To the design office,

We run and supply fruit and vine growers, and finding people to drive a sprayer at night is getting harder each season. We want a driverless spraying robot on rubber tracks that follows a recorded route between the rows and sprays both sides. We expect to sell 300 a year. It is a mid-priced machine: growers compare it with a small tractor and a mounted sprayer.

It must pass through narrow rows and under low branches: at most 950 mm wide, 2,200 mm long and 1,300 mm high. Empty it may weigh 600 kg, for our trailers. The tank takes 280 litres. We need 12 L/min in total at 20 bar, reaching foliage 2.5 m away on each side. Each side must shut off separately, and the aim must be set by hand.

With a full tank it should do 3 km/h, climb 15 degrees and turn round on headlands that slope 8 degrees. Our soil is soft, so keep the mean ground pressure under 30 kPa. Leave 120 mm clear between the tracks. It should work three hours between stops for energy; it stops to refill with spray anyway.

It lives outdoors in rain, mud and spray mist, at up to 35 °C, often over dry grass. Electrics are to be 48 V, which our dealers may work on. Positioning uses our two survey antennas with 5/8-11 UNC studs, at least 900 mm apart.

A person at the machine must be able to stop driving, spraying and everything else that runs, without relying on software. If it dies in a row, we must be able to drain the tank without power and tow it out using hand tools.

Regards,
Product management

---

**What slopes and headlands ask**

1. **Design mass.** I estimate 450 kg empty. A brim-full tank adds 310 kg, so I calculate with 800 kg, which leaves 40 kg in reserve.

2. **Footprint.** Each track is 180 mm wide with 980 mm on the ground, and the tracks stand 670 mm apart. Mean pressure is 7,850 N / (2 × 0.18 × 0.98 m²) = 22 kPa.

3. **Sprocket torque.** Ten teeth at 72 mm pitch give a radius of 115 mm. With 10 % rolling resistance:
   - A 15 degree climb needs (2,030 + 785) / 2 × 0.115 = 160 N m a side.
   - A skid turn on turf, friction 0.6, needs (0.6 × 7,850 × 980 / (4 × 670) + 390) × 0.115 = 240 N m.
   - On gripping soil (0.8) at 10 degrees it needs about 390 N m, for seconds.

**Three hours of energy**

4. **Series hybrid.** Rolling takes 0.8 kW, the pump 1.0 kW, and fans and controls 0.2 kW. With losses that is about 2.5 kW, or 7.5 kWh in three hours. A 13 kg, 12 V 45 Ah lead battery gives about 0.27 kWh at half discharge, so batteries alone would mean 28 of them, 364 kg. An engine geared to the tracks would need two controlled transmissions. I choose a 4.5 kW petrol engine with a 48 V generator. Four batteries carry the peaks.

**Fitting a tank between two tracks**

5. **Tank in the middle.** Its centre lies 68 mm ahead of the middle of the ground contact, so balance hardly changes as it empties. At the tail, its centre would lie about 420 mm behind the middle and shift the centre of mass by 310 × 0.42 / 760 = 0.17 m. The floor hangs into the hull, with the sump 85 mm below the hull's top, which keeps the deck at 1,022 mm.

6. **Tank body.** Rotomoulded HDPE, 6 mm thick, suits 300 a year: the tool is cheap and the shape can be deep. The tank is screwed to the front wall of its cradle and has 8 mm free at the rear. Over 40 K its 872 mm length grows about 5 mm. That leaves 3 mm for the moulding tolerance, which the moulder must confirm before release, or the gap must grow.

7. **Hull.** A folded 4 mm S235 trough, 452 mm wide, carries batteries, drives and power electronics. S355 tubes join it to the track beams.

**Two drives in 444 mm**

8. **Right-angle reducers.** A motor with brake and encoder is 275 mm long. Two in line across the hull would take 550 mm before any gears. Helical-bevel reducers 130 mm wide turn the motors lengthwise and leave 164 mm between them.

| Each sprocket | Needed | Available |
|---|---|---|
| Climb, continuous | 160 N m | 7 × 36 × 0.93 = 234 N m |
| Turn, seconds | 390 N m | 12.6 × 36 × 0.93 = 420 N m |
| Reducer | 234 / 390 N m | 400 / 640 N m |
| Holding at 15 degrees | 116 N m | 8 × 36 = 288 N m |

   Speed is 3,000 / 36 × 0.72 m = 60 m/min, or 3.6 km/h.

9. **Separate shaft bearings.** The sprocket shaft runs in two 30207 taper rollers in its own flanged housing, so track pull stays off the reducer. For towing, four screws come out of each sprocket, which then turns freely on its hub. Four eyes under the hull take a rigid tow bar or, for lashing down, shackles.

**Keeping the track on over stones**

10. **Bogies.** Each side has two bogies that rock 15 degrees and a fixed roller at each end. Wheels run in pairs beside the guide horns. Road wheels number 28 per robot, 8,400 a year, which pays for a die in aluminium A380.

11. **Recoil.** A screw tensions the idler against disc springs. Peak drive pull is 420 / 0.115 = 3.7 kN. The two strands load the idler with about 1.5 times that, 5.6 kN, below the estimated 6.6 kN preload. A stone can push the idler in by 14 mm.

**Spray that can be aimed**

12. **Flow.** Six nozzles of 2.2 L/min make 13.2 L/min. A 25 L/min plunger pump leaves the rest to stir the tank. It needs 25 L/min × 20 bar = 0.83 kW hydraulic, about 1.0 kW at its crank. A 1.1 kW motor drives it through a 3:1 belt.

13. **Lances.** Each lance turns on a hollow spindle and is clamped by a hand knob. Separate flexible hoses would hang where branches catch them. A solenoid valve shuts each side. The stainless pipe has a 3 mm wall; over its 19 mm inner flat, 25 bar gives 2.5 × 19² / (2 × 3²) = 50 MPa in bending.

**Heat, dry grass and water**

14. **Hot air.** A steel duct hoods cylinder and silencer. Two fans move 0.16 m³/s; 5 kW warms that by about 28 K. The exhaust ends in a spark arrestor 790 mm above the ground.

15. **Wet deck.** The pump stands on a welded deck with sealed cable glands, above the dry hull. A filtered fan cools the hull.

**Stopping and wiring**

16. **Stop buttons.** One stands on each side of the cowl, and either works alone. Three contacts in each act without software: one drops the main contactor and cuts off the 12 V fans, one opens the safe inputs so that the spring brakes close, and one earths the magneto.

17. **Cables.** The main loom follows the hull's left wall; the leads of camera and front antenna follow the right. Generator, fuel tap, duct fans and pump motor have plugs or studs, so each comes out with the tank in place. The antennas stand 1,073 mm apart.

**How the pieces are made**

- Hull, brackets, guards and body frame: laser-cut and bent steel, so welded joints need simple edges and open bends.
- Beams and posts: sawn tube.
- Shafts, hubs, housings and spindles: turned, with bearing, seal and sliding seats held close.
- Tank, cowl and fuel tank: rotomoulded HDPE, with generous radii and routed openings.
- Hood: thermoformed ASA, with its walls drafted toward the open rear.
- Bought: tracks, bearings, reducers, motors, engine, generator, pump, valves, nozzles, batteries, drivers, navigation computer and sensors.

**Order of assembly**

1. Weld hull and track frames; coat them.
2. Fit rollers, springs, idlers and bogies.
3. Fit shafts, gear motors and sprockets, then the engine tray and tracks.
4. Fit power panel, fuses and batteries; close the hull's ends.
5. Bolt on the body frame and lower in the tank, with its drain hose led through the right wall.
6. Fit pump, spray pipes and hoses.
7. Fit generating set, fuel tank and duct.
8. Fit controls, cowl, panels and hood.

For service, fuses are reached through a hatch in the right wall. Lifting out the tank opens the hull from above.

**Check against the brief**

- Size: met, 850 × 1,974 × 1,156 mm.
- Empty mass: 450 kg by estimate. Adding up the pieces gives nearer 515 kg, which is also under the limit and, with 280 litres, within the 800 kg of the calculations; brim-full, at 825 kg, it would exceed them by 3 %; to be weighed.
- Tank: 280 litres, with about 311 to the brim by estimate; to be measured.
- Flow: 13.2 L/min by nozzle rating; hose losses to be tested. Separate sides and hand aiming: met.
- Reach of 2.5 m: to be tested.
- Speed: met, 3.6 km/h.
- Climb: met by calculation with assumed rolling resistance, 160 of 234 N m; to be tested.
- Turn: not shown yet. A turf turn slightly exceeds rated torque, and the 10 degree case leaves only 7 % of peak torque, with assumed friction. The torque has to be measured on the growers' soil before release; if it is too high, the reducers need a higher ratio, and 40:1 would still give 3.2 km/h.
- Ground pressure: met, 22 kPa.
- Clearance: met, 134 mm under the tow eyes, the lowest place.
- Three hours: about 7.7 L of petrol at an estimated 1.8 L/h gives four hours; to be tested.
- 48 V: met for all power circuits; controls, lamps and spray valves run on 12 V from a converter, and the track brakes on 24 V from their drivers. Antenna spacing: met, 1,073 mm.
- Stop without software: met, by two buttons, either of which stops drives, pump, engine and fans alone. A single button on the left would be out of reach of someone on the right, who could be run over. Fed straight from the converter, the two guarded 12 V fans would run on until the main switch is turned off, so they are fed through the contact that drops the main contactor. The right button has no recess and stands 39 mm out from the cowl, where a branch could press it and halt the robot in the row; to be tested.
- Draining without power: met, by a hand valve 168 mm below the sump. Towing: missed as yet. The sprocket screws take time, and once they are out nothing brakes the robot, which could run someone over. A rigid tow bar, pinned to two of the eyes and hitched up from before the first screw comes out until all are back, must hold it; before release, bar and eyes have to be worked out for slopes and for the tractor's braking, and the bar shaped to pass under the hull's end.
- Following a recorded route, with the bought navigation computer: to be tested.
- Rain, mud, 35 °C and exhaust heat over dry grass: to be tested.
- Volume: processes suit 300 a year. Cost: not costed.
- Weak spot: with the recoil spring at its stop, at an estimated 10.3 kN, each strand of the track pulls 10.3 / 1.5 = 6.9 kN. The sprocket sees about 1.8 times that, 12 kN, 109 mm outside the hull wall. That is 1.3 kN m. For the 4 mm wall alone, held at the hull's floor, 114 mm from the shaft, the handbook formula for a couple on a clamped plate gives about 0.7 × 1.3 × 10⁶ / (114 × 4²) = 500 MPa, and S235 yields at 235. A 10 mm doubler therefore stands on the floor, 110 mm below the shaft, and is welded to it and to the front cross member: 0.7 × 1.3 × 10⁶ / (110 × 10²) = 83 MPa. The formula takes a plate held all round, but in front, above and, over the 30 mm high cross member, also behind, the doubler ends in the 4 mm wall, so the stress in that wall along the doubler's edges has to be worked out, the doubler enlarged if the wall would yield, and the joint tested before release.

The model doesn't have the shaped tow bar yet, nor tow eyes worked out for their loads.

design.py (build123d, millimetres) builds the pieces and their assembly, and ends with product, the parts list, where each made piece names the folder of its shop programs. Its other words: bodies: what moves as one, the first standing still; joins: how the copies of a body hold; joints: a tree, each at 0 in the pose drawn; stops: copies that meet at the end of a range; couples: gears, screws, belts and cables; rolls: how it runs on the floor; springs: their two ends; order: each copy with the way it comes from, and how far; show: about six seconds of the product at work; along: threaded on before the wire is fixed; carries: the load of its use; yearly: how many are made in a year; spec: the ratings, loads, sizes and flows of such a product; drives: what moves each axis; tools: tool points with their payload; harnesses: wires and cables with their ends, holds and runs, cut to length; tolerances: datums, sizes and fits that matter, by piece. Part 1 of 6:

FILE: design.py
"""Tracked orchard spraying robot: series hybrid, 48 V, 280 litres. The nose points to -y, the robot's left is +x."""
import functools
import math

from build123d import *


SIDES = (1, -1)
DOWN = (Align.CENTER, Align.CENTER, Align.MAX)
CLEAR = {3: 3.4, 4: 4.5, 5: 5.5, 6: 6.6, 8: 9, 10: 11, 12: 12.5}  # clearance holes

# Rubber track and its wheels, each (y, z)
TRACK_X, TRACK_W, TRACK_LINKS, TRACK_PITCH = 335, 180, 44, 72
CARCASS, LUG_H, TREAD_LUGS, CHEVRON, BEDDING = 17, 18, 50, 28, 0.6  # the wheels bed into the rubber
HORN_X, HORN_H = (13, 31), 22  # guide horns on the inside
ROLLER_D, IDLER_D, SPROCKET_ROOT_D, SPROCKET_TIP_D, SPROCKET_TEETH, SPROCKET_T = 125, 165, 210, 240, 10, 20
ROLLER_Z = LUG_H + CARCASS + ROLLER_D / 2
END_ROLLER_Y, BOGIE_Y, BOGIE_SPAN, PIVOT_Z, BOGIE_SWING = 490, (-220, 160), 185, 165, 15
SPROCKET, CARRIER, IDLER = (-585, 292), (-72, 331), (585, 293.5)

# Wheels and axles, from the track's middle outward
WHEEL_IN, WHEEL_W, WHEEL_RIM, WHEEL_WEB, WHEEL_HUB_D, WHEEL_HUB = 35, 35, 3.5, 3.6, 58, (2, 34)
# The two ball rows of a 3204 bear 27.6 apart, so the horns' 60 N m on a wheel is 2.2 kN a row against 6.3 kN static
WHEEL_BEARING, WHEEL_SEAT, WHEEL_CLIP, WHEEL_LIP_D = (20, 47, 20.6), 6, (49.5, 1.75, 1.85), 41  # 3204 and DIN 472 groove
MUD_GAP = 0.5  # a grease-filled gap seal on each side of the bearing's own seals
AXLE_D, AXLE_L, AXLE_THREAD, SLEEVE_D, SLEEVE_BORE = 19.99, 121, 30, 28, 20.5
SLEEVE_L = 2 * (WHEEL_IN + WHEEL_SEAT)
COLLAR_D, COLLAR_T, COLLAR_NOSE, COLLAR_STEP = WHEEL_BEARING[1] - 2 * MUD_GAP, 11.4, 3, (34, 3)
AXLE_END = SLEEVE_L / 2 + WHEEL_BEARING[2] + COLLAR_T
BOGIE_T, KEEPER_T = 6, 3
PIN_D, PIN_THREAD, BUSH, BUSH_FLANGE, PIVOT_D, PIVOT_L = 24.95, 38, (25, 32, 25), (39, 3.5), 40, 137.8  # the bogie floats 1.2 between the bushes

# Hull and track frames
HULL_X, HULL_Z, HULL_T, HULL_FLANGE_X = 226, (178, 485), 4, 262
NOSE = ((-761, 259), (-786, 326), (-786, 420))
HULL_TAIL, HULL_STEP_Z = (845, 875), 397
FLANGE_SCREWS = [(s * 248, y) for y in (-440, -65, 310, 500, 800) for s in SIDES]
COVER_T, END_BAR, END_SCREW_X, TOP_BAR_Z = 3, (46, 6), (-207, -69, 69, 207), 458.5
NOSE_TAB, NOSE_SCREWS = (30, 58), ((0, -18), (0, 18))
VENT_COVER, VENT_Y, VENT_Z, VENT_HOLE, VENT_PITCH = (560, 475, 1.5), (590, 690), (418, 468), 6, 8  # the highest place over the batteries; the cover's front edge, top and thickness
BEAM, BEAM_Y, BEAM_Z, TUBE_WALL, TUBE_R = (40, 60), (-510, 525), 168, 3, 5
BEAM_TOP = BEAM_Z + BEAM[1] / 2
CROSS, CROSS_Y = (60, 30), (-415, 30, 430)
CROSS_TOP = BEAM_TOP + CROSS[1]
POST_H = CARRIER[1] + 26 - BEAM_TOP
POST_DRAIN_D, POST_DRAIN_Z = 10, 10  # the post is open at the top, and drains through its rear wall, just over the weld
HANGER_W, HANGER_T, CHEEK_LAP, LUG_T = 50, 12, 28, 15
GUIDE, GUIDE_WALL, GUIDE_Y, SLIDER, SLIDER_Y, LUG_Y = 59.5, 4, (390, 520), 50, (392, 590), 205  # the folded guide has no seam inside, and 1.5 of play for the tube's tolerance
GUIDE_HOLES = ((430, 30), (455, 30), (480, 30))
TENSION_RANGE, TAKE_UP, TENSION_ROD_L = (-40, 8), 27, 240  # a new track ends the travel at 8; the rod has thread to take up 27 as it wears
# Recoil spring: 28 discs in series, 109 free and 89 fitted. Its 6.6 kN bears the drive's peak pull; a 20 mm stone takes 10 of the stroke at 9.3 kN
DISC, DISCS, STACK_L, RECOIL = (25.4, 50, 2.5), 28, 89, 14
MANDREL, LUG_BORE, SPRING_CAN, THRUST_WASHER = (16.5, 25, 6), 25.5, (57, 2.5), (17, 40, 6)
SLIDER_Z = BEAM_TOP + 30
PLATE_T, NUT_PLATE_T, WELD_PLAY = 8, 20, 0.2  # tapped plates are a thread's diameter thick or more, and sleeves slip into their holes before welding
FLANGE_BAR = (28, (-470, 830))  # width and ends
HATCH_Y, HATCH_Z, HATCH_LAP, HATCH_T, HATCH_GAP = (150, 430), (262, 362), 12, 2.5, 1  # service opening in the right wall, in line with the window of the track frame; the gap is its gasket as squeezed
HATCH_STUDS = [(y + s * HATCH_LAP, sum(HATCH_Z) / 2) for y, s in zip(HATCH_Y, (-1, 1))]
ISOLATOR, ISOLATOR_D, ISOLATOR_EAR = (790, 430), 50, 44  # its handle stands outside the right wall, behind the track
CHARGE_SOCKET, CHARGE_SOCKET_D, CHARGE_SOCKET_EAR = (685, 442), 32, 32  # beside the isolator
WALL_STUDS = [(y + s * ear, z) for (y, z), ear in ((ISOLATOR, ISOLATOR_EAR), (CHARGE_SOCKET, CHARGE_SOCKET_EAR)) for s in SIDES]
TOW_EYES, TOW_EYE, TOW_HOLE = [(s * 212, y) for y in (-600, 780) for s in SIDES], (120, 44, 10), (20, 20)  # length, depth, thickness; the hole and its drop. They hang close by the tracks
NOSE_RIB, NOSE_RIB_Z = ((-770, -662), 12), 290  # ends and width
HULL_FAN = (-104, 322)  # it blows filtered air forward over batteries, drivers and motors, and keeps engine heat and fumes out

# Track drive, from the robot's middle outward
# With a full tank a skid turn on turf asks 240 N m of each sprocket, and 390 on gripping soil at 10 degrees; a straight climb of 15 degrees asks 160
DOUBLER_T, REDUCER_X, DRIVE_RATIO = 10, (82, 212), 36
REDUCER_Y, REDUCER_Z, MOTOR_DROP, MOTOR_SHAFT_L = (-71, 110, 150), (-106, 62), 5, 55  # from the output's axis: front, rear, motor flange; foot, top
DRIVE_PCD, SPIGOT_D, HOUSING_D, HOUSING_FLANGE, HOUSING_X = 115, 84.95, 90, (140, 12), (209, 309)
# Two 30207 taper rollers stand back to back in grease and bear 65 apart. With the recoil spring at the end of its stroke the outer one takes 20 kN, against 56 kN static
TAPER_BORE = 35  # bore
TAPER_OD = 72  # outside diameter
TAPER_T = 18.25  # width in all, back to back
TAPER_B = 17  # width of the inner ring
TAPER_CW = 15  # width of the outer ring
TAPER_RI = 1.5  # inner ring: corner radius at the back, smallest
TAPER_RO = 1.5  # outer ring: corner radius at the back, smallest
TAPER_ROLLER = 8.7  # roller diameter, middle
TAPER_N = 17  # rollers
TAPER_ANGLE = 13.856  # outer raceway from the axis
TAPER_LEAN = 11.931  # roller axis from the shaft's axis
TAPER_APEX = -117.359  # height where the cones meet
TAPER_S = 129.395  # from there to the roller's middle
SHAFT_BEARING_X = (222, 294)  # the cones' backs
SHIM, SEAL, SEAL_X, INNER_SEAL_D, INNER_SEAL_X = (35.2, 45, 0.5), (50, 72, 8), 300, 42, 213.5  # the shim is picked for 0.02 to 0.08 of end play
SHAFT_D, SHAFT_X, KEY, KEY_X, KEY_SINK, KEYWAY_TO = 35, (112, 363), (10, 8, 56), (160, 326), 5, 20.8
HUB_X, HUB_FLANGE, HUB_D, HUB_POCKET, HUB_PCD = (SHAFT_BEARING_X[1], 392), (120, 14), 69.95, (52, 365), 100
HUB_CLIP, SPROCKET_FLOAT = (67, 2.5, 2.65), 0.4  # DIN 471 groove. For towing, a spanner takes the four screws out from behind the cap, and the sprocket runs free of the brake on its greased hub
MOTOR_SIZE, MOTOR_L, MOTOR_HOLES = 110, 205, 92
CAP_D, CAP_T = 140, 8

# Body lines
DECK_Z, SILL_Z, FLANK_X, SHOULDER_R = 1022, 494, 335, 32
SILL_X, WAIST_Z = 292, 645
HOOD_SEAM_Y, TANK_FRONT_Y, TANK_REAR_Y, PANEL_Y, TAIL_Y = -697, -504, 368, 376, 858
CRADLE_Y = (-510, 382)  # the tank is fast to the front wall, and has 8 at the rear for its moulding tolerance and warmth
REAR_SHOULDER_X, KNUCKLE_X, KNUCKLE_Z, KNUCKLE_R, REAR_SILL_X = 329, 400, 830, 110, 302

# Tank
TANK_WALL, PAYLOAD = 6, 310  # it is filled to 280 litres, and the robot bears it brim-full
HOPPER_X, HOPPER_Y, HOPPER_STEP, HOPPER_R, HOPPER_PLAY = 185, (-455, 325), 20, 8, (4, 10)  # the floor falls 9 degrees or more to the sump; its step sits in the cradle's floor
SUMP, SUMP_Y, SUMP_Z = (130, 110), -170, 400
DIP, DIP_FOOT = (-30, -150), (36, 55)  # place, and the foot's diameter and length: foot and ear clips pass the 39 bore of the G1 1/4 port
# The drain falls from the sump through the right wall to a hand valve on the track beam, whose tail takes a hose at the robot's side
DRAIN, DRAIN_Z, DRAIN_HOLE_D, DRAIN_X, DRAIN_BRACKET_T = (25, -145), 232, 40, TRACK_X - BEAM[0] / 2, 4
DRAIN_VALVE, DRAIN_BALL, DRAIN_LEVER, DRAIN_TAIL = (62, 32, 14), (28, 20, 8), (92, 48), (13.5, 10)  # length, flats, thread; ball, bore, stem; reach, height; thread, hexagon
SCOOP_TIP, SCOOP_CORNER, SCOOP_TOP, SCOOP_PEAK = (-450, 668), (87, 826), (-5, 1000), (392, 186, 800)
FOOT_X, FOOT_Y = 320, 272
FILLER_Y, FILLER_D, LID_D, LID_SCREW_R = -104, 310, 372, 172
GAUGE_Y, GAUGE_Z = -474, (528, 982)

# Hood
HOOD_SHEET, HOOD_WALL = 6, 3.2  # the sheet and the mean wall that it draws to
HOOD_EDGE_R, HOOD_FALL, HOOD_TRIM = 6, 0.02, ((HOOD_SEAM_Y, 436), (-794, 328))
BROW, BUMPER, JAW, CHIN = (226, -913), (217, -948, 535), (218, -934, 425), (-818, 330)
CHEEK_Y = -746
GRILLE_FRONT_X, GRILLE_REAR, GRILLE_R = 203, (292, -777), 55
GRILLE_TOP_Z, GRILLE_KNEE_Z, GRILLE_LOW_Z = 968, 752, 577
BROW_TAB = ((162, GRILLE_TOP_Z), (138, 924))
LAMP_WINDOW = ((145, 1001), (123, 949))
LAMP_PITCH, LAMP_Z, LAMP_BEZEL = 88, 975, (72, 49)
SONAR_Z, SONAR_SIZE = 522, (98, 20)
POCKET_X, POCKET_Z, POCKET_Y = 125, (398, 466), -874

# Cowl
COWL_WALL = 4
HUMP_Y, HUMP_Z = (-668, -535), 1104
RECESS_Y, RECESS_Z, RECESS_X = (-668, -545), (762, 938), 311
COWL_Y = (HOOD_SEAM_Y + 2, CRADLE_Y[0])
COWL_ARCH = [(240, SILL_Z - 20), (240, 560, 30), (280, 690, 30), (280, 976, 30)]
COWL_STUDS = [(s * x, z) for x, z in ((275, 570), (300, 960)) for s in SIDES]
STUD_X, STUD_Z, CHIN_SCREW_Z = 200, 995, 368
ANTENNAS, FUEL_CAP, CAMERA_Z = ((0, -598), (0, 475)), (165, -622), 1066
DECK_PLUGS, AERIALS = ((240, -610), (-232, -610), (-176, -614)), ((-138, -630, DECK_Z), (0, -638, HUMP_Z))
STOP_BUTTON, MAIN_SWITCH, MODE_SWITCH, MARKER = (-640, 902), (-641, 808), (-588, 808), (-600, 962)
GRILLE_T, GRILLE_HOLE, GRILLE_PITCH = 1, 8, 11
GRILLE_BEND_HOLE = 6  # smaller where the sheet is rolled
BOND = 0.1
TANK_INSERTS, TANK_WASHER = [(s * 205, 730) for s in SIDES], (8.4, 21, 4)
TANK_VENT = (190, -437)
SUCTION, RETURN, LEVEL_SENSOR = (-235, 540), (0, 655), (235, 535)  # ports
PORT_FLANGE, PORT_HOLES, INSERT_HOLE, DRAIN_PORT = 3, (22, 30, 52), 30, (36, 12)  # spin-welded bosses: flange and holes; the drain's hole and height
GASKET_T, SHOULDER, PORT_THREAD, LID_SCREWS = 2, 1.6, 15, 6  # a fitting's shoulder squeezes its gasket by a fifth

# Body frame and rear housing
FRAME_T, PUMP_DECK_T, FLOOR_X, PAD_T, STRIP_T, CLINCH_HOLE = 3, PLATE_T, 280, 6, 6, 8.7
BACK_Y = TAIL_Y - 2
BAY_Y = (CRADLE_Y[1], BACK_Y - FRAME_T)
PUMP_DECK_Z, SHELF_Z, SHELF_X = HULL_Z[1] + PUMP_DECK_T, 793, 250
DECK_EAVE, DECK_SEAL_T = (238, 892), 5  # the deck runs on under the back wall, roofs the hull's tail and drips behind the tail plate; it squeezes the foam under it to 3.5
PANEL_T, RAIL, RAIL_X, RAIL_SCREW_X, RAIL_SCREW_Y = 1.5, (50, PLATE_T), 265, 13, (425, 810)
PANEL_SLOTS, SLOT_SIZE, FAN_AT, FAN_HOLES, PANEL_SCREW, PANEL_NOTCH = ((479, 938), (790, 914), (463, 723), (772, 621)), (24, 62), (630, 930), 105, (608, 559), (455, 553)
TOP_KNOB, TOP_PIN, TOP_AERIAL, TOP_PLUGS, HANDLE, HANDLE_SPAN = (28, 586), (-122, 470), (-108, 748), ((-134, 603), (-40, 828)), (62, 832), 64
WIRE_HOLES, WIRE_HOLE_D, DECK_GLAND_D = ((-170, 425), (185, 425)), 44, 40

# Generating set and fuel tank
ENGINE, TRAY_Y, BUFFER_H, LEDGE_W = (-60, -625, 404), (-765, -520), 20, 26
TRAY_Z = ENGINE[2] - PLATE_T - BUFFER_H
ENGINE_SHAFT_Z, ENGINE_FEET, ENGINE_PCD = 106, [(x, y) for x in (-37, -113) for y in (-66, 96)], 92
BUFFERS = [(x, y) for x in (-182, 125) for y in (-742, -542)]
TRAY_SCREWS = [(s * (HULL_X - HULL_T - LEDGE_W / 2), y) for y in (-710, -575) for s in SIDES]
FUEL_X, FUEL_Y, FUEL_Z, FUEL_WALL, STRAP_X = (-170, 214), (-672, -520), (783, 945), 4, (-100, 90)
STRAP_STUDS = ((CRADLE_Y[0], FUEL_Z[1] + 18), (FUEL_Y[0], FUEL_Z[0] - 20))
# A steel duct hoods silencer and cylinder, and shields petrol and plastics from them. Its two fans draw 0.16 m3/s in at the grille's left,
# past fuel tank and generator, and throw the 5 kW out through 17,000 mm2 of holes at the grille's right, 28 K warmer
DUCT_X, DUCT_REAR_Y, DUCT_Z, DUCT_GAP, DUCT_T = (-195, 40), -705, (540, 625, 925), 58, 1.2  # heights: front edge, rear edge, roof
DUCT_STUDS, DUCT_STAY_STUD = ((-213, 785), (-213, 900)), (58, *STRAP_STUDS[1])
DUCT_FAN_X, DUCT_FAN_Z, DUCT_FAN, DUCT_FAN_PCD = -85, (830, 656), (150, 172, 51), 162
# The tail pipe hangs on the silencer's flange alone, and is free to grow. It ends in a spark arrestor, which blows out level through the grille's right wing, high over the grass
TAIL_PIPE_X, TAIL_PIPE_Y, TAIL_PIPE_Z, TAIL_PIPE_R, OUTLET_AIM = (-56, -146), -775, (679, 790), 44, 40
EXHAUST_ELBOW, ARRESTOR, OUTLET_HOLES = (28, 18, 28), (38, 98), (74, 62)  # diameter and legs; diameter and length; the holes in duct and grille leave the engine room to shake
PILOT, CRANK_END, ROTOR_Z = (60, 3), 53, (10, 83, 94)  # the generator's pilot; its rotor's shoulder, bolt seat and end

# Pump and spray gear
PUMP, PUMP_MOTOR, PULLEY_X, PULLEY_D, PORT_Y = (645, 575), (455, 552), 112, (50, 150), 760
PUMP_FEET = [(s * 60, PUMP[0] + y) for s in SIDES for y in (-32, 32)]
PUMP_MOTOR_FEET = [(x, PUMP_MOTOR[0] + s * 40) for x in (-122, 82) for s in SIDES]
PIPE_X, PIPE_Y, PIPE_Z, PIPE, PIPE_WALL, PIPE_BRACKET_Z = 262, 932, (485, 925), 25, 3, (640, 830)
PIPE_R, PIPE_FOOT, BRACKET_T = 4, 40, 5
# Six nozzles take 13 of the pump's 25 L/min. The other 12 drive a venturi on the tank's floor at 10 m/s, which moves about 50 L/min; with both sections shut all 25 pass it, at 2.3 bar
JET, JET_PIPE_L, JET_SLANT, JET_ROLL = (5, 32, 100), 250, 45, 25  # nozzle, diameter, length; the pipe slants down and is rolled to the left, so that the jet passes the suction foot
RETURN_SPIGOT, KNEE_LEG, KNEE_THREAD = (20, 34), (24, 34), 14  # the return port's spigot inside the tank; the legs of the elbows
BOSS_D, BOSS_L, VALVE_Z = 21, 14, 535
VALVE_Y, VALVE_SOCKET = PIPE_Y - PIPE / 2 - BOSS_L, (32, BAY_Y[1] - 5)
VALVE_NUT, VALVE_NECK = (19, 6), 8  # the valve is turned until its socket is at the top, and a sealing nut locks it there
LANCES, LANCE_SWING = ((510, 28), (722, 55), (900, -9)), (-15, 105)  # height and aim
BANJO_D, BANJO_W, JOURNAL_D, LANCE_D, LANCE_L, SPINDLE_COLLAR = 45, 32, 13.94, 14, 85, 6
G14, G12, G34, G114 = (13.16, 1.337), (20.96, 1.814), (26.44, 1.814), (41.91, 2.309)  # ISO 228 pipe threads: major diameter, pitch

# Electrics
BATTERY, BATTERY_X, BATTERY_Y, BATTERY_POST = (197, 166, 170), 104, (557, 743), (60, -55)
BATTERY_Z = HULL_Z[0] + HULL_T
TIE_BOLTS = [(s * BATTERY_X, sum(BATTERY_Y) / 2) for s in SIDES]
RIVET_NUT = (9, 0.6)  # hole and head
POWER_Z = CROSS_TOP + RIVET_NUT[1] + PLATE_T
POWER_SCREWS = [(s * 192, y) for y in CROSS_Y[1:] for s in SIDES]
DRIVERS, REGULATOR, MINUS_BAR, CONTACTOR, CONVERTER = ((128, 10), (-128, 10)), (0, 10), (60, 250), (-45, 312), (110, 385)
# The fuses stand on an upright panel, about 85 inside the hatch, and face it; places on the panel are (y, z)
FUSE_PANEL_X, FUSE_PANEL_TOP, FUSE_PANEL_FOOT, FUSE_BLOCK, MAIN_FUSE = -140, 377, 36, (240, 310), (368, 322)
FUSE_PANEL_SCREWS = [(FUSE_PANEL_X + 24, y) for y in (175, 290, 405)]
EDGE_TIES, EDGE_CLIP_H = (178, 206, 234, 264, 294, 330, 356, 382, 408), 5  # clips on its edge, to which the leads are tied
CONTROL_BOX, BOX_SIZE, COMPUTER = (110, 620), (150, 170, 60), (-110, 620)
BOARD, BOARD_HOLES, BOARD_Z, GLAND_D, GLAND_Z = (110, 80), (100, 70), 15, 32, 22
HOOD_PLUG, DUCT_PLUG = (202, -660, 771), (56, -790, 800)
TERMINAL_COVER, COVER_POSTS, COVER_POST_H = ((154, 426), (266, 356)), ((162, 310), (412, 282)), 50
LOOM_D, RIGHT_GLAND_WAYS = 18, ((6, 14.6), (-9, 5.6))  # the main loom; place and size of the pump's and the camera's bundle
CABLE_RAIL, RAIL_Z, CABLE_RAIL_Y, LOOM_RAILS = (340, 30), 430, (-260, 170), ((232, CRADLE_Y[0], 770), (290, BAY_Y[1], 790))


# Modelling helpers

def facet(p, q, r, out):
    """The plane through three points, facing the way of out."""
    normal = (Vector(q) - Vector(p)).cross(Vector(r) - Vector(p))
    return Plane(origin=p, z_dir=normal if normal.dot(Vector(out)) > 0 else -normal)


def paired(*planes):
    """The planes, and their mirror images on the robot's other side."""
    return [Plane(origin=(s * p.origin.X, p.origin.Y, p.origin.Z), z_dir=(s * p.z_dir.X, p.z_dir.Y, p.z_dir.Z)) for p in planes for s in SIDES]


def planed(planes, inset=0.0, radius=0.0):
    """The solid behind all the planes, each moved in by inset, with its edges rounded."""
    solid = Solid.make_box(3000, 3000, 3000, Plane((-1500, -1500, -1000)))
    for plane in planes:
        solid = solid.split(plane.offset(-inset - radius), Keep.BOTTOM)
    return solid.offset_3d(None, radius, kind=Kind.ARC) if radius else solid


def square(axis, at):
    """The plane square to a signed axis ("+x", "-z") at a coordinate."""
    unit = Vector(*(float(axis[1] == k) for k in "xyz"))
    return Plane(origin=unit * at, z_dir=unit if axis[0] == "+" else -unit)


def creases(solid, least=4.0):
    """The edges at which two faces meet at more than least degrees."""
    sides = {}
    for face in solid.faces():
        for edge in face.edges():
            sides.setdefault(edge, []).append(face)
    return [e for e, f in sides.items() if len(f) == 2 and e.length > 0.01 and f[0].normal_at(e @ 0.5).get_angle(f[1].normal_at(e @ 0.5)) > least]


def outline(corners):
    """A face from corners (u, v) or (u, v, radius)."""
    path = []
    for k, corner in enumerate(corners):
        here = Vector(*corner[:2])
        back, on = ((Vector(*c[:2]) - here).normalized() for c in (corners[k - 1], corners[(k + 1) % len(corners)]))
        if len(corner) > 2 and corner[2]:
            half = math.radians(back.get_angle(on)) / 2
            leg = corner[2] / math.tan(half)
            path.append((here + back * leg, here + (back + on).normalized() * (corner[2] / math.sin(half) - corner[2]), here + on * leg))
        else:
            path.append((here,))
    edges = []
    for turn, following in zip(path, path[1:] + path[:1]):
        edges += [Edge.make_three_point_arc(*turn)] if len(turn) > 1 else []
        edges += [Edge.make_line(turn[-1], following[0])] if (turn[-1] - following[0]).length > 1e-5 else []
    face = Face(Wire(edges))
    return face if face.normal_at().Z > 0 else -face


def symmetric(half):
    """A whole outline from the corners of its +u half."""
    return [*half, *[(-c[0], *c[1:]) for c in reversed(half) if c[0]]]


def at(x, y, z, way="+z", across=None):
    """A place whose z points along a signed axis or a vector, and whose x points across."""
    z_dir = square(way, 0).z_dir if isinstance(way, str) else Vector(way).normalized()
    x_dir = Vector(across or ((0, 1, 0) if abs(z_dir.X) > 0.7 else (1, 0, 0)))
    return Location(Plane(origin=(x, y, z), x_dir=x_dir - z_dir * x_dir.dot(z_dir), z_dir=z_dir))


def outward(side, x, y, z):
    """A place on the left (1) or right (-1) side, its z pointing out and its x to the rear."""
    return at(side * x, y, z, (side, 0, 0))


def raised(places, z, points=((0, 0),)):
    """Places moved along their own z, once for each point."""
    return [place * Pos(*p, z) for place in places for p in points]


def block(x, y, z, radius=0.0, along=Axis.Z):
    """A box between limits (a number: that size about 0), its edges along one axis rounded."""
    lo, hi = zip(*[sorted(v) if isinstance(v, tuple) else (-v / 2, v / 2) for v in (x, y, z)])
    box = Solid.make_box(*(b - a for a, b in zip(lo, hi)), Plane(lo))
    return box.fillet(radius, box.edges().filter_by(along)) if radius else box


def rod(d, x, y, z):
    """A cylinder along the one coordinate that is given as (from, to)."""
    p, q = (Vector(*(v[k] if isinstance(v, tuple) else v for v in (x, y, z))) for k in (0, 1))
    return Solid.make_cylinder(d / 2, (q - p).length, Plane(origin=p, z_dir=q - p))


def bore(d, place, deep=12.0):
    """A cylinder along a place's z, reaching deep to both sides."""
    return place * rod(d, 0, 0, (-deep, deep))


def cut(*solids):
    """Takes solids out of the piece that is being built."""
    add(list(solids), mode=Mode.SUBTRACT)


def spun(profile):
    """A solid turned about z from corners (radius, z)."""
    return Solid.revolve(Plane.XZ * outline(profile), 360, Axis.Z)


def prism(shape, axis, start, end):
    """An outline drawn along x (corners y, z), y (x, z) or z (x, y) between two limits."""
    plane = {"x": Plane.YZ.offset(start), "y": Plane.XZ.offset(-start), "z": Plane.XY.offset(start)}[axis]
    return Solid.extrude(plane * (shape if isinstance(shape, Face) else outline(shape)), square("+" + axis, 0).z_dir * (end - start))


def bent(path, t, radius):
    """The section of a sheet that lies t thick to the left of a path; a corner's third number is its own inner radius."""
    points = [Vector(*p[:2]) for p in path]
    lefts = [Vector(0, 0, 1).cross(b - a).normalized() for a, b in zip(points, points[1:])]
    near, far = [], []
    for k, p in enumerate(points):
        a, b = lefts[max(k - 1, 0)], lefts[min(k, len(lefts) - 1)]
        q, turn, r = p + (a + b) * (t / (1 + a.dot(b))), a.cross(b).Z, path[k][2] if len(path[k]) > 2 else radius
        near.append((p.X, p.Y, 0 if abs(turn) < 1e-9 else r + t * (turn > 0)))
        far.append((q.X, q.Y, 0 if abs(turn) < 1e-9 else r + t * (turn < 0)))
    return outline(near + far[::-1])


def circle_of(d, count, start=45.0):
    """Points evenly spaced on a circle."""
    return [(d / 2 * math.cos(a), d / 2 * math.sin(a)) for a in (math.radians(start + 360 * k / count) for k in range(count))]


def corners_of(w, h):
    return [(u * w / 2, v * h / 2) for u in SIDES for v in SIDES]


def hexagon(flats, start, end):
    return prism(circle_of(flats / math.cos(math.pi / 6), 6, 0), "z", start, end)


def ring(bore_d, outer_d, start, end, edge=0.0):
    """The profile of a ring or, with no bore, a pin, with its edges broken."""
    a, b = bore_d / 2, outer_d / 2
    if not edge:
        return [(a, start), (b, start), (b, end), (a, end)]
    inside = [(a + edge, end), (a, end - edge), (a, start + edge), (a + edge, start)] if a else [(0, end), (0, start)]
    return [(b - edge, start), (b, start + edge), (b, end - edge), (b - edge, end), *inside]


def turned(profile, *holes):
    """A piece revolved about z, less its holes."""
    with BuildPart() as piece:
        with BuildSketch(Plane.XZ):
            add(outline(profile))
        revolve(axis=Axis.Z)
        if holes:
            cut(*holes)
    return piece.part


def worked(blank, *holes):
    """A piece from a blank, less its holes and cut-outs."""
    with BuildPart() as piece:
        add(blank)
        if holes:
            cut(*holes)
    return piece.part


def box_tube(w, h, start, end, wall=TUBE_WALL, radius=TUBE_R):
    """A length of rectangular tube along z."""
    return block(w, h, (start, end), radius) - block(w - 2 * wall, h - 2 * wall, (start, end), radius - wall)


def swept(points, radius, outer_d, bore_d=0.0):
    """A rod, tube or hose along straight runs joined by bends."""
    with BuildPart() as piece:
        with BuildLine() as path:
            FilletPolyline(*points, radius=radius)
        with BuildSketch(Plane(origin=points[0], z_dir=Vector(points[1]) - Vector(points[0]))):
            Circle(outer_d / 2)
            if bore_d:
                Circle(bore_d / 2, mode=Mode.SUBTRACT)
        sweep(path=path.wire())
    return piece.part


# Standard parts. Screws in metal go in with medium thread lock, threads that carry spray with thread sealant

def hex_bolt(d, length):
    """ISO 4017."""
    flats, high = {6: (10, 4), 8: (13, 5.3), 10: (16, 6.4), 12: (18, 7.5), 16: (24, 10)}[d]
    with BuildPart() as bolt:
        add(hexagon(flats, 0, high))
        add(spun([(0, 0), (flats * 0.6, 0), (flats * 0.6, high - flats * 0.07), (flats * 0.48, high), (0, high)]), mode=Mode.INTERSECT)
        Cylinder(d / 2, length, align=DOWN)
    return bolt.part


def cap_screw(d, length):
    """ISO 4762."""
    head, key = {3: (5.5, 2.5), 4: (7, 3), 5: (8.5, 4), 6: (10, 5), 8: (13, 6), 10: (16, 8)}[d]
    return turned([(0, -length), (d / 2, -length), (d / 2, 0), (head / 2, 0), (head / 2, d), (0, d)], hexagon(key, 0.45 * d, d))


def button_screw(d, length):
    """ISO 7380."""
    head, key = {4: (7.6, 2.5), 5: (9.5, 3), 6: (10.5, 4), 8: (14, 5)}[d]
    return turned([(0, -length), (d / 2, -length), (d / 2, 0), (head / 2, 0), (head / 2, 0.1 * d), (0.4 * head, 0.36 * d), (0.4 * d, 0.55 * d), (0, 0.55 * d)], hexagon(key, 0.2 * d, d))


def tapping_screw(d, length):
    with BuildPart() as screw:
        add(spun([(0, -length), (0.5, -length), (d / 2, 0.8 * d - length), (d / 2, 0), (0.95 * d, 0), (0.95 * d, 0.48 * d), (0.63 * d, 0.83 * d), (0, 0.83 * d)]))
        cut(block(d, 0.2 * d, (0.4 * d, d)), block(0.2 * d, d, (0.4 * d, d)))
    return screw.part


def nut(d, flats, high):
    return worked(hexagon(flats, 0, high), rod(d, 0, 0, (0, high)))


def bearing_ring(size, race_d, inner):
    """One ring of a sealed ball bearing; the outer one carries balls and seals."""
    return turned(ring(size[0], race_d, 0, size[2]) if inner else ring(race_d + 0.2, size[1], 0, size[2]))


def circlip(groove_d, t, _groove_w):
    """DIN 472."""
    with BuildPart() as clip:
        with BuildSketch():
            Circle(groove_d / 2)
            with Locations((0, -0.016 * groove_d)):
                Circle(0.43 * groove_d, mode=Mode.SUBTRACT)
            Rectangle(0.15 * groove_d, groove_d, align=(Align.CENTER, Align.MAX), mode=Mode.SUBTRACT)
        extrude(amount=t)
    return clip.part


def grommet(hole_d, bore_d, wall, lip=3.0):
    """A rubber grommet in a wall that lies under z = 0."""
    a, b, c = bore_d / 2, hole_d / 2, hole_d / 2 + 3
    return turned([(a, 2), (c, 2), (c, 0), (b, 0), (b, -wall), (b + lip, -wall), (b + lip, -wall - 2), (a, -wall - 2)])


def socket(mouth, wide, deep=16):
    """The shroud of a sealed plug's socket on a bought unit, behind its mouth."""
    return mouth * block(wide, 20, (-deep, 0), 3)


# Rubber track

def track_wheels():
    """The circles (y, z, radius) that the track's inner face wraps, in turn."""
    return [(*SPROCKET, SPROCKET_ROOT_D / 2), (-END_ROLLER_Y, ROLLER_Z, ROLLER_D / 2), (END_ROLLER_Y, ROLLER_Z, ROLLER_D / 2), (*IDLER, IDLER_D / 2), (*CARRIER, ROLLER_D / 2)]


def track_line(out):
    """The closed line that lies out from the track's inner face, drawn in (y, z) from the sprocket's top."""
    wheels, edges = track_wheels(), []
    ways = [math.atan2(b[1] - a[1], b[0] - a[0]) - math.acos((a[2] - b[2]) / math.dist(a[:2], b[:2])) for a, b in zip(wheels, wheels[1:] + wheels[:1])]
    rim = lambda w, angle: (w[0] + (w[2] + out) * math.cos(angle), w[1] + (w[2] + out) * math.sin(angle))
    for k, wheel in enumerate(wheels):
        wrap = (ways[k] - ways[k - 1]) % math.tau
        edges.append(Edge.make_three_point_arc(*(rim(wheel, ways[k - 1] + wrap * f) for f in (0, 0.5, 1))))
        edges.append(Edge.make_line(rim(wheel, ways[k]), rim(wheels[(k + 1) % len(wheels)], ways[k])))
    return Wire(edges)


def track_places(out, count, phase=0.0):
    """Places evenly spaced round the track, their z pointing out of the loop."""
    line = track_line(out)
    spots = [(line @ ((k + phase) / count), line % ((k + phase) / count)) for k in range(count)]
    return [at(0, p.X, p.Y, (0, t.Y, -t.X)) for p, t in spots]


def make_rubber_track():
    cords = SPROCKET_TEETH * TRACK_PITCH / math.tau - SPROCKET_ROOT_D / 2
    half, links = TRACK_W / 2, track_places(cords, TRACK_LINKS)
    lug = outline([(-19, -9), (19, -9), (11, LUG_H + 1), (-11, LUG_H + 1)])
    horn = [(-12, 4 - cords), (12, 4 - cords), (6, -HORN_H - cords), (-6, -HORN_H - cords)]
    with BuildPart() as track:
        with BuildSketch(Plane.YZ):
            add(Face(track_line(CARCASS), [track_line(-BEDDING)]))
        extrude(amount=half, both=True)
        cut(*[place * block(SPROCKET_T + 4, 36, (-cords - 4, CARCASS)) for place in links])  # windows for the teeth between the steel cores
        for side, phase in ((1, 0.1), (-1, 0.6)):
            bar = Pos(0, -CHEVRON / 2) * Solid.extrude(Plane.YZ.offset(side * half) * lug, Vector(side * (HORN_X[0] + 1 - half), CHEVRON, 0))
            add([place * bar for place in track_places(CARCASS, TREAD_LUGS, phase)])
        add(prism(Face(track_line(CARCASS + LUG_H)), "x", -TRACK_W, TRACK_W), mode=Mode.INTERSECT)
        add([place * prism(horn, "x", s * HORN_X[0], s * HORN_X[1]) for place in track_places(cords, TRACK_LINKS, 0.5) for s in SIDES])
    return track.part


# Wheels, axles and bogies

@functools.cache
def wheel_casting(d, ribs, window_d):
    """A die-cast wheel before its hub is cored, parted in the middle of its web."""
    r, mid, web, hub = d / 2, WHEEL_W / 2, WHEEL_WEB / 2, WHEEL_HUB_D / 2
    lip = r - 0.4 - WHEEL_RIM
    with BuildPart() as wheel:
        with BuildSketch(Plane.XZ):
            add(outline([(0, WHEEL_HUB[0]), (hub, WHEEL_HUB[0]), (hub + 0.5, mid - web, 2), (lip - 0.7, mid - web, 2), (lip, 0), (r - 0.4, 0), (r, mid),
                         (r - 0.4, WHEEL_W), (lip, WHEEL_W), (lip - 0.7, mid + web, 2), (hub + 0.5, mid + web, 2), (hub, WHEEL_HUB[1]), (0, WHEEL_HUB[1])]))
        revolve(axis=Axis.Z)
        rib = prism(symmetric([(2, mid), (1.4, WHEEL_HUB[1] - 1)]), "x", hub - 2, lip + 1.5)
        add([Rot(0, 0, 20 + 360 * k / ribs) * rib for k in range(ribs)])
        if window_d:
            w = window_d / 2
            cut(*[Pos(x, y, mid) * spun([(0, -4), (w + 0.3, -4), (w, 0), (w + 0.3, 4), (0, 4)]) for x, y in circle_of(hub + lip + 8, ribs, 20 + 180 / ribs)])
    return wheel.part


ROAD_WHEEL, IDLER_WHEEL = (ROLLER_D, 4, 0), (IDLER_D, 8, 30)
WHEEL_SEAT_D = WHEEL_BEARING[1] - 0.03  # the middle of P7, for the 3204 bearing, whose outer ring turns under its load in a warm aluminium hub
WHEEL_BORE = [(WHEEL_SEAT_D / 2 + 0.8, WHEEL_HUB[1]), (WHEEL_SEAT_D / 2, WHEEL_HUB[1] - 0.8), (WHEEL_SEAT_D / 2, WHEEL_SEAT), (WHEEL_LIP_D / 2, WHEEL_SEAT),
              (WHEEL_LIP_D / 2, WHEEL_SEAT - 1), (SLEEVE_D / 2 + MUD_GAP, WHEEL_SEAT - 1), (SLEEVE_D / 2 + MUD_GAP, WHEEL_HUB[0])]


def bored_wheel(kind):
    seat_end = WHEEL_SEAT + WHEEL_BEARING[2]
    return worked(wheel_casting(*kind), spun([(0, WHEEL_HUB[1]), *WHEEL_BORE, (0, WHEEL_HUB[0])]), rod(WHEEL_CLIP[0], 0, 0, (seat_end, seat_end + WHEEL_CLIP[2])))


def make_road_wheel():
    return bored_wheel(ROAD_WHEEL)


def make_idler_wheel():
    return bored_wheel(IDLER_WHEEL)


def tapped_hole(d, pitch, deep):
    """A blind tapped hole going down from z = 0, drilled four pitches deeper."""
    core, drilled = round(d - pitch, 1) / 2, deep + 4 * pitch
    return spun([(0, 0), (d / 2, 0), (d / 2, -deep), (core, -deep), (core, -drilled), (0, -drilled - core * math.tan(math.radians(20)))])


def tapped_pin(d, length, deep):
    return turned(ring(0, d, -length / 2, length / 2, 0.8), *[at(0, 0, s * length / 2, (0, 0, s)) * tapped_hole(12, 1.75, deep) for s in SIDES])


def make_wheel_axle():
    return tapped_pin(AXLE_D, AXLE_L, AXLE_THREAD)


def make_pivot_pin():
    return tapped_pin(PIN_D, 2 * AXLE_END, PIN_THREAD)


def make_axle_sleeve():
    return turned(ring(SLEEVE_BORE, SLEEVE_D - WELD_PLAY, -SLEEVE_L / 2, SLEEVE_L / 2, 0.5))


def make_pivot_sleeve():
    return turned(ring(BUSH[1], PIVOT_D - WELD_PLAY, -PIVOT_L / 2, PIVOT_L / 2, 0.5))


COLLAR_SIDE = [(SLEEVE_D / 2 - 0.5, 0), (SLEEVE_D / 2, 0.5), (SLEEVE_D / 2, COLLAR_NOSE), (COLLAR_D / 2, COLLAR_NOSE), (COLLAR_D / 2, COLLAR_T - COLLAR_STEP[1]),
               (COLLAR_STEP[0] / 2, COLLAR_T - COLLAR_STEP[1]), (COLLAR_STEP[0] / 2, COLLAR_T - 0.5), (COLLAR_STEP[0] / 2 - 0.5, COLLAR_T)]


def make_wheel_collar():
    return turned([(CLEAR[12] / 2, 0), *COLLAR_SIDE, (CLEAR[12] / 2, COLLAR_T)])


BOGIE_HOLES = [(0, 0), *[(s * BOGIE_SPAN / 2, ROLLER_Z - PIVOT_Z) for s in (-1, 1)]]


def make_bogie_plate():
    return worked(prism(symmetric([(0, -36, 35), (100, -106, 26), (132, -61, 26), (0, 37, 30)]), "z", -BOGIE_T / 2, BOGIE_T / 2), *[bore(CLEAR[12], Pos(*p)) for p in BOGIE_HOLES])


def make_keeper_plate():
    return worked(prism([(*p, 6) for p in circle_of(70, 3, 90)], "z", 0, KEEPER_T), bore(CLEAR[12], Pos()), *[bore(4.5, Pos(*p)) for p in circle_of(42, 3, 90)])


# Hull and track frames: one weldment

def end_bar_places():
    """The tapped bars across the hull's ends: the middle of the face that a cover lies on."""
    low = HULL_Z[0] + HULL_T + END_BAR[0] / 2
    return [at(0, NOSE[0][0], low, "-y"), at(0, HULL_TAIL[0], low, "+y"), at(0, HULL_TAIL[1], TOP_BAR_Z, "+y")]


def nose_tab_places():
    (y0, z0), (y1, z1) = NOSE[:2]
    return [at(s * (HULL_X - HULL_T - NOSE_TAB[0] / 2), (y0 + y1) / 2, (z0 + z1) / 2, (0, z0 - z1, y1 - y0)) for s in SIDES]


def end_screws(bars, tabs=()):
    return [bar * Pos(x, 0) for bar in bars for x in END_SCREW_X] + [tab * Pos(*p) for tab in tabs for p in NOSE_SCREWS]


def drive_holes(x0, x1):
    return [rod(SPIGOT_D + 0.55, (x0, x1), *SPROCKET), *[rod(CLEAR[10], (x0, x1), SPROCKET[0] + u, SPROCKET[1] + v) for u, v in circle_of(DRIVE_PCD, 4)]]


def make_hull():
    low, top = HULL_Z
    half = [(HULL_X, low), (HULL_X, top - HULL_T), (HULL_FLANGE_X, top - HULL_T)]
    with BuildPart() as hull:
        add(prism(bent([(-x, z) for x, z in half[::-1]] + half, HULL_T, HULL_T), "y", NOSE[2][0], HULL_TAIL[1]))
        cut(prism([(NOSE[0][0], 100), *NOSE, (-690, NOSE[2][1] + 20), (-690, 500), (-900, 500), (-900, 100)], "x", -300, 300),
            block(600, (HULL_TAIL[0], 900), (100, HULL_STEP_Z)))
        cut(*[Pos(0, y, BEAM_TOP + CROSS[1] / 2) * block(600, CROSS[0] + 0.4, CROSS[1] + 0.4, TUBE_R, Axis.X) for y in CROSS_Y], *drive_holes(-300, 300),
            *[bore(CLEAR[8], Pos(*p, top)) for p in FLANGE_SCREWS], *[bore(CLEAR[8], Pos(*p, low)) for p in TIE_BOLTS],
            block((0, 300), VENT_Y, VENT_Z, 4, Axis.X), block((-300, 0), HATCH_Y, HATCH_Z, 20, Axis.X),
            *[rod(6, (-300, 0), *p) for p in HATCH_STUDS + WALL_STUDS], rod(ISOLATOR_D + 1, (-300, 0), *ISOLATOR), rod(CHARGE_SOCKET_D + 1, (-300, 0), *CHARGE_SOCKET), rod(DRAIN_HOLE_D, (-300, 0), DRAIN[1], DRAIN_Z),
            *[bore(14, Pos(0, y, low)) for y in (-700, -300, 230)], rod(30, (-300, 300), *CARRIER))  # drains and a way for the socket spanner
    return hull.part


def make_flange_bar():
    return worked(block(*FLANGE_BAR, (-PLATE_T, 0), 4), *[bore(8, Pos(0, y)) for _, y in FLANGE_SCREWS[::2]])


def hatch_blank(t, *holes):
    """Drawn in (y, z)."""
    span = lambda limits, lap: (limits[0] - lap, limits[1] + lap)
    return worked(block(span(HATCH_Y, 2 * HATCH_LAP), span(HATCH_Z, HATCH_LAP), (-t, 0), 20), *[bore(7.5, Pos(*p)) for p in HATCH_STUDS], *holes)


def make_hatch_gasket():
    return hatch_blank(1.5 * HATCH_GAP, block(HATCH_Y, HATCH_Z, 10, 20))


def make_hull_plug():
    return turned([*plug_stem(30), (19, 0), (19, 2, 1), (0, 2)])


def make_service_hatch():
    """Over the fuses, which the isolator makes dead."""
    return hatch_blank(HATCH_T)


def make_drive_doubler():
    """It stands on the hull's floor, bevelled to clear the bend, and reaches the front cross member; y is up."""
    half, low, top, bevel = CROSS_Y[0] - CROSS[0] / 2 - WELD_PLAY - SPROCKET[0], HULL_Z[0] + HULL_T - SPROCKET[1], 66, HULL_T + 1
    return worked(prism([(low, 0), (top, 0), (top, DOUBLER_T), (low + bevel, DOUBLER_T), (low, DOUBLER_T - bevel)], "x", -half, half),
                  bore(SPIGOT_D + 0.35, Pos()), *[bore(CLEAR[10], Pos(*p)) for p in circle_of(DRIVE_PCD, 4)])


def make_end_bar():
    return worked(block(2 * (HULL_X - HULL_T), END_BAR[0], (-END_BAR[1], 0), HULL_T + 1), *[bore(6, Pos(x, 0)) for x in END_SCREW_X])


def make_nose_tab():
    return worked(block(*NOSE_TAB, (-END_BAR[1], 0), 2), *[bore(6, Pos(*p)) for p in NOSE_SCREWS])


def make_nose_rib():
    ends, wide = NOSE_RIB
    return worked(block(wide, ends, BOGIE_T))


def make_tow_eye():
    """For the pin of a rigid tow bar, or for a shackle to lash the robot down; a chain or rope would not hold it back."""
    (long, deep, t), (hole, drop) = TOW_EYE, TOW_HOLE
    return worked(prism(symmetric([(long / 2, 0), (long / 2, -6), (hole / 2 + 4, -deep, 20)]), "x", -t / 2, t / 2), rod(hole, (-t, t), 0, -drop))


def make_vent_cover():
    front, top, t = VENT_COVER
    with BuildPart() as cover:
        add(block((HULL_X, HULL_X + t), (front, HULL_TAIL[1]), (HULL_STEP_Z, top), 3, Axis.X))
        with Locations(at(HULL_X + t, sum(VENT_Y) / 2, sum(VENT_Z) / 2, "+x", (0, 1, 0))), GridLocations(VENT_PITCH, VENT_PITCH, 12, 6):
            Hole(VENT_HOLE / 2)
    return cover.part


def end_cover(path, screws, *holes):
    return worked(prism(bent(path, COVER_T, COVER_T), "x", -HULL_X, HULL_X), *[bore(CLEAR[6], place) for place in screws], *holes)


def hull_fan_place():
    return at(HULL_FAN[0], HULL_TAIL[0] + COVER_T, HULL_FAN[1], "+y")


def make_belly_guard():
    return end_cover([(-740, HULL_Z[0] - 3), (NOSE[0][0], HULL_Z[0] - 3), *NOSE], end_screws(end_bar_places()[:1], nose_tab_places()))


def make_tail_plate():
    return end_cover([(HULL_TAIL[1], HULL_Z[1] - 1), (HULL_TAIL[1], HULL_STEP_Z - 3), (HULL_TAIL[0], HULL_STEP_Z - 3), (HULL_TAIL[0], HULL_Z[0])], end_screws(end_bar_places()[1:]),
                     bore(114, hull_fan_place()), *[bore(CLEAR[5], hull_fan_place() * Pos(*p)) for p in corners_of(FAN_HOLES, FAN_HOLES)])


def make_deck_seal():
    return worked(block(2 * (HULL_X - HULL_T), (-END_BAR[1], 0), (0, DECK_SEAL_T)))


CROSS_HALF, REAR_CROSS_HALF = TRACK_X + BEAM[0] / 2 - TUBE_R, TRACK_X - GUIDE / 2


def cross_member(half):
    return worked(box_tube(*CROSS, -half, half), *[rod(RIVET_NUT[0], 0, (0, CROSS[1]), x) for x, _ in POWER_SCREWS[:2]])


def make_cross_member():
    return cross_member(CROSS_HALF)


def make_rear_cross_member():
    return cross_member(REAR_CROSS_HALF)


def make_tube_cap():
    return worked(block(CROSS[0] - TUBE_WALL, CROSS[1] - TUBE_WALL, (0, TUBE_WALL), TUBE_R - TUBE_WALL / 2))


def make_track_beam():
    """Along z, with +y down; its front end is mitred under the sprocket."""
    with BuildPart() as beam:
        add(box_tube(*BEAM, BEAM_Y[0] - BEAM[1], BEAM_Y[1]))
        split(bisect_by=Plane(origin=(0, 0, BEAM_Y[0]), z_dir=(0, 1, 1)))
        cut(*[rod(PIVOT_D, (-BEAM[0], BEAM[0]), BEAM_Z - PIVOT_Z, y) for y in BOGIE_Y])
    return beam.part


def make_carrier_post():
    return worked(box_tube(*BEAM, 0, POST_H), rod(SLEEVE_D, (-BEAM[0], BEAM[0]), 0, CARRIER[1] - BEAM_TOP), rod(POST_DRAIN_D, 0, (0, BEAM[1]), POST_DRAIN_Z))


def hanger(reach, t):
    return worked(prism(symmetric([(HANGER_W / 2, -HANGER_W / 2, 24), (HANGER_W / 2, reach)]), "z", -t / 2, t / 2), bore(SLEEVE_D + 0.1, Pos()))


def make_axle_hanger():
    return hanger(IDLER[1] - SLIDER_Z - SLIDER / 2, HANGER_T)


def make_roller_cheek():
    """One of a pair that is welded to the beam's side walls and carries an end roller."""
    return hanger(BEAM_Z - BEAM[1] / 2 + CHEEK_LAP - ROLLER_Z, BOGIE_T)


def make_pivot_gusset():
    return worked(prism(symmetric([(20, -44), (52, -22), (52, 22), (20, 44)]), "z", 0, BOGIE_T))


def make_sprocket_guard():
    y = CROSS_Y[0] + CROSS[0] / 2 + BOGIE_T
    return worked(prism(bent([(y, BEAM_TOP), (y, 272), (y - 54, 358)], BOGIE_T, 8), "x", -BEAM[0] / 2, BEAM[0] / 2))


def make_guide_channel():
    half, high = GUIDE / 2, GUIDE - GUIDE_WALL
    return worked(prism(bent([(-half, high), (-half, 0), (half, 0), (half, high)], GUIDE_WALL, GUIDE_WALL), "y", *GUIDE_Y), *[rod(6, (-GUIDE, GUIDE), *p) for p in GUIDE_HOLES])  # grease holes


def make_guide_cap():
    return worked(block(GUIDE - 3, GUIDE_Y, (GUIDE - GUIDE_WALL, GUIDE)))

def make_tension_slider():
    """Along z, with +y down; its rear end is mitred to clear the track's horns."""
    with BuildPart() as slider:
        add(box_tube(SLIDER, SLIDER, SLIDER_Y[0], SLIDER_Y[1] + SLIDER, 4, 6))
        split(bisect_by=Plane(origin=(0, 0, SLIDER_Y[1]), z_dir=(0, -1, -1)))
    return slider.part


def make_tension_nut_plate():
    return worked(block(SLIDER - 2, SLIDER - 2, (-NUT_PLATE_T, 0), 5), bore(16, Pos(), NUT_PLATE_T))


def make_tension_lug():
    """It straddles the beam and is welded to both its sides."""
    seat, inside, half = BEAM_TOP - SLIDER_Z, BEAM[0] / 2 + 0.3, 32
    return worked(prism(symmetric([(inside, seat), (inside, seat - 25), (half, seat - 25, 3), (half, 34, 10)]), "y", 0, LUG_T), bore(LUG_BORE, at(0, 0, 0, "+y"), 20))


STACK_END = LUG_T + STACK_L
MANDREL_END = STACK_END + MANDREL[2]
MANDREL_SIDE = [(MANDREL[1] / 2 - 0.8, 0), (MANDREL[1] / 2, 0.8), (MANDREL[1] / 2, STACK_END), *[((SPRING_CAN[0] - WELD_PLAY) / 2 - SPRING_CAN[1], z) for z in (STACK_END, MANDREL_END)]]


def make_spring_mandrel():
    """It guides the discs and slides in the lug, whose front is z = 0; its length sets their preload."""
    return turned([(MANDREL[0] / 2, 0), *MANDREL_SIDE, (MANDREL[0] / 2, MANDREL_END)])


def make_spring_can():
    """It keeps mud off the discs, and meets the lug before they are flat."""
    return turned(ring(SPRING_CAN[0] - 2 * SPRING_CAN[1], SPRING_CAN[0], LUG_T + RECOIL, MANDREL_END))


def make_recoil_spring():
    pitch = STACK_L / DISCS
    inside = [(DISC[0] / 2 + (0 if k % 2 else 1), k * pitch) for k in range(DISCS + 1)]
    outside = [(DISC[1] / 2 - (1 if k % 2 else 0), k * pitch) for k in range(DISCS + 1)]
    return turned(outside + inside[::-1])


def make_cable_rail():
    """A slotted strip for cable ties, welded on edge."""
    length, high = CABLE_RAIL
    return worked(prism(symmetric([(length / 2, 0), (length / 2, high, 10)]), "y", -HULL_T / 2, HULL_T / 2), block(length - 24, 2 * HULL_T, (8, high - 8), 6, Axis.Y))


# Track drive: z is the distance from the robot's middle

SPROCKET_BORE = HUB_D + 0.25  # with room for the powder coat on both


def make_sprocket():
    root, tip = SPROCKET_ROOT_D / 2, SPROCKET_TIP_D / 2
    with BuildPart() as sprocket:
        with BuildSketch():
            Circle(root)
            with PolarLocations(0, SPROCKET_TEETH):
                add(outline(symmetric([(15, root - 3), (7, tip, 4)])))
            Circle(SPROCKET_BORE / 2, mode=Mode.SUBTRACT)
            with Locations(*circle_of(HUB_PCD, 4)):
                Circle(CLEAR[10] / 2, mode=Mode.SUBTRACT)
        extrude(amount=SPROCKET_T)
    return sprocket.part


SPROCKET_X = TRACK_X - SPROCKET_T / 2
HUB_NECK = [(22.5, HUB_X[0]), (SEAL[0] / 2, HUB_X[0] + 4), (SEAL[0] / 2, SPROCKET_X - HUB_FLANGE[1]), (HUB_FLANGE[0] / 2, SPROCKET_X - HUB_FLANGE[1])]
HUB_NOSE = [(HUB_D / 2 - 1, HUB_X[1]), (HUB_D / 2, HUB_X[1] - 1), (HUB_D / 2, SPROCKET_X), (HUB_FLANGE[0] / 2, SPROCKET_X)]
HUB_MOUTH = [(HUB_POCKET[0] / 2 + 0.8, HUB_X[1]), (HUB_POCKET[0] / 2, HUB_X[1] - 0.8), (HUB_POCKET[0] / 2, HUB_POCKET[1])]
HUB_BORE = [(SHAFT_D / 2 + 0.8, HUB_X[0]), (SHAFT_D / 2 + 0.01, HUB_X[0] + 0.8), (SHAFT_D / 2 + 0.01, HUB_POCKET[1])]
HUB_GROOVE = SPROCKET_X + SPROCKET_T + SPROCKET_FLOAT


def make_sprocket_hub():
    return turned([*HUB_NECK, *HUB_NOSE[::-1], *HUB_MOUTH, *HUB_BORE[::-1]], block((0, KEYWAY_TO), KEY[0], HUB_X),
                  spun(ring(HUB_CLIP[0], HUB_FLANGE[0], HUB_GROOVE, HUB_GROOVE + HUB_CLIP[2])), *[rod(10, *p, (HUB_X[0], SPROCKET_X)) for p in circle_of(HUB_PCD, 4)])


CAP_FACE = [(CAP_D / 2 - 2, CAP_T), (CAP_D / 2, CAP_T - 2)]
CAP_BACK = [(HUB_POCKET[0] / 2 - 0.6, -10), (HUB_POCKET[0] / 2 + 0.04, -8.5), (HUB_POCKET[0] / 2 + 0.04, 0), (CAP_D / 2, 0)]


def make_hub_cap():
    return turned([(0, -10), *CAP_BACK, *CAP_FACE[::-1], (0, CAP_T)])


def make_end_washer():
    return turned(ring(CLEAR[12], 48, 0, BOGIE_T))


SHAFT_INNER = [(SHAFT_D / 2 - 1, SHAFT_X[0]), (SHAFT_D / 2, SHAFT_X[0] + 1), (SHAFT_D / 2, REDUCER_X[1]), (INNER_SEAL_D / 2 - 0.8, REDUCER_X[1]), (INNER_SEAL_D / 2, INNER_SEAL_X)]
SHAFT_OUTER = [(SHAFT_D / 2 - 1, SHAFT_X[1]), (SHAFT_D / 2, SHAFT_X[1] - 1), (SHAFT_D / 2, SHAFT_BEARING_X[0]), (INNER_SEAL_D / 2, SHAFT_BEARING_X[0])]


def make_shaft_key():
    """DIN 6885 A, as it lies in the shaft."""
    with BuildPart() as key:
        with BuildSketch(Plane.YZ.offset(SHAFT_D / 2 - KEY_SINK)):
            SlotOverall(KEY[2], KEY[0], rotation=90)
        extrude(amount=KEY[1])
    return key.part


SHAFT_SEAT_D, SHAFT_STUB_D = SHAFT_D + 0.02, SHAFT_D - 0.05  # m5 for the 30207 bearings; e7 in the reducer, which may stand a little askew


def make_drive_shaft():
    seat = [(SHAFT_SEAT_D / 2, SHAFT_BEARING_X[0]), (SHAFT_SEAT_D / 2, HUB_X[0] - 1), (SHAFT_D / 2, HUB_X[0] - 1)]
    stub = [(SHAFT_STUB_D / 2 if r == SHAFT_D / 2 else r, z) for r, z in SHAFT_INNER]
    return turned([(0, SHAFT_X[0]), *stub, SHAFT_OUTER[-1], *seat, *SHAFT_OUTER[1::-1], (0, SHAFT_X[1])],
                  Pos(0, 0, SHAFT_X[1]) * tapped_hole(12, 1.75, PIN_THREAD), *[Pos(0, 0, z) * make_shaft_key() for z in KEY_X])


SPACER = (SHAFT_D + 0.2, 44, SHAFT_BEARING_X[1] - SHAFT_BEARING_X[0] - 2 * TAPER_B - SHIM[2])


def make_bearing_spacer():
    return turned(ring(*SPACER[:2], 0, SPACER[2], 0.5))


FLANGE_TOP = HULL_X + HOUSING_FLANGE[1]
HOUSING_SPIGOT = [(SPIGOT_D / 2 - 1, HOUSING_X[0]), (SPIGOT_D / 2, HOUSING_X[0] + 1), (SPIGOT_D / 2, HULL_X), (HOUSING_FLANGE[0] / 2, HULL_X)]
HOUSING_NOSE = [(HOUSING_D / 2 - 1, HOUSING_X[1]), (HOUSING_D / 2, HOUSING_X[1] - 1), (HOUSING_D / 2, FLANGE_TOP), (HOUSING_FLANGE[0] / 2, FLANGE_TOP)]
HOUSING_SEAT, CUP_SHOULDER_D = TAPER_OD - 0.02, 63  # the middle of N7, for the cups of the 30207 bearings
CUP_SEATS = [[(HOUSING_SEAT / 2 + 0.6, mouth), (HOUSING_SEAT / 2, mouth + s), (HOUSING_SEAT / 2, back + s * TAPER_T), (CUP_SHOULDER_D / 2, back + s * TAPER_T)]
             for s, mouth, back in zip(SIDES, HOUSING_X, SHAFT_BEARING_X)]


def make_bearing_housing():
    return turned([*HOUSING_SPIGOT, *HOUSING_NOSE[::-1], *CUP_SEATS[1], *CUP_SEATS[0][::-1]], *[rod(CLEAR[10], *p, (HULL_X, FLANGE_TOP)) for p in circle_of(DRIVE_PCD, 4)])


MOTOR_X, REDUCER_W, CROWN_WHEEL = sum(REDUCER_X) / 2, REDUCER_X[1] - REDUCER_X[0], (112, 22)
REDUCER_FACES, MOTOR_FLANGE = [at(0, 0, s * REDUCER_W / 2, (0, 0, s)) for s in SIDES], at(REDUCER_Y[2], -MOTOR_DROP, 0, "+x", (0, 0, -1))
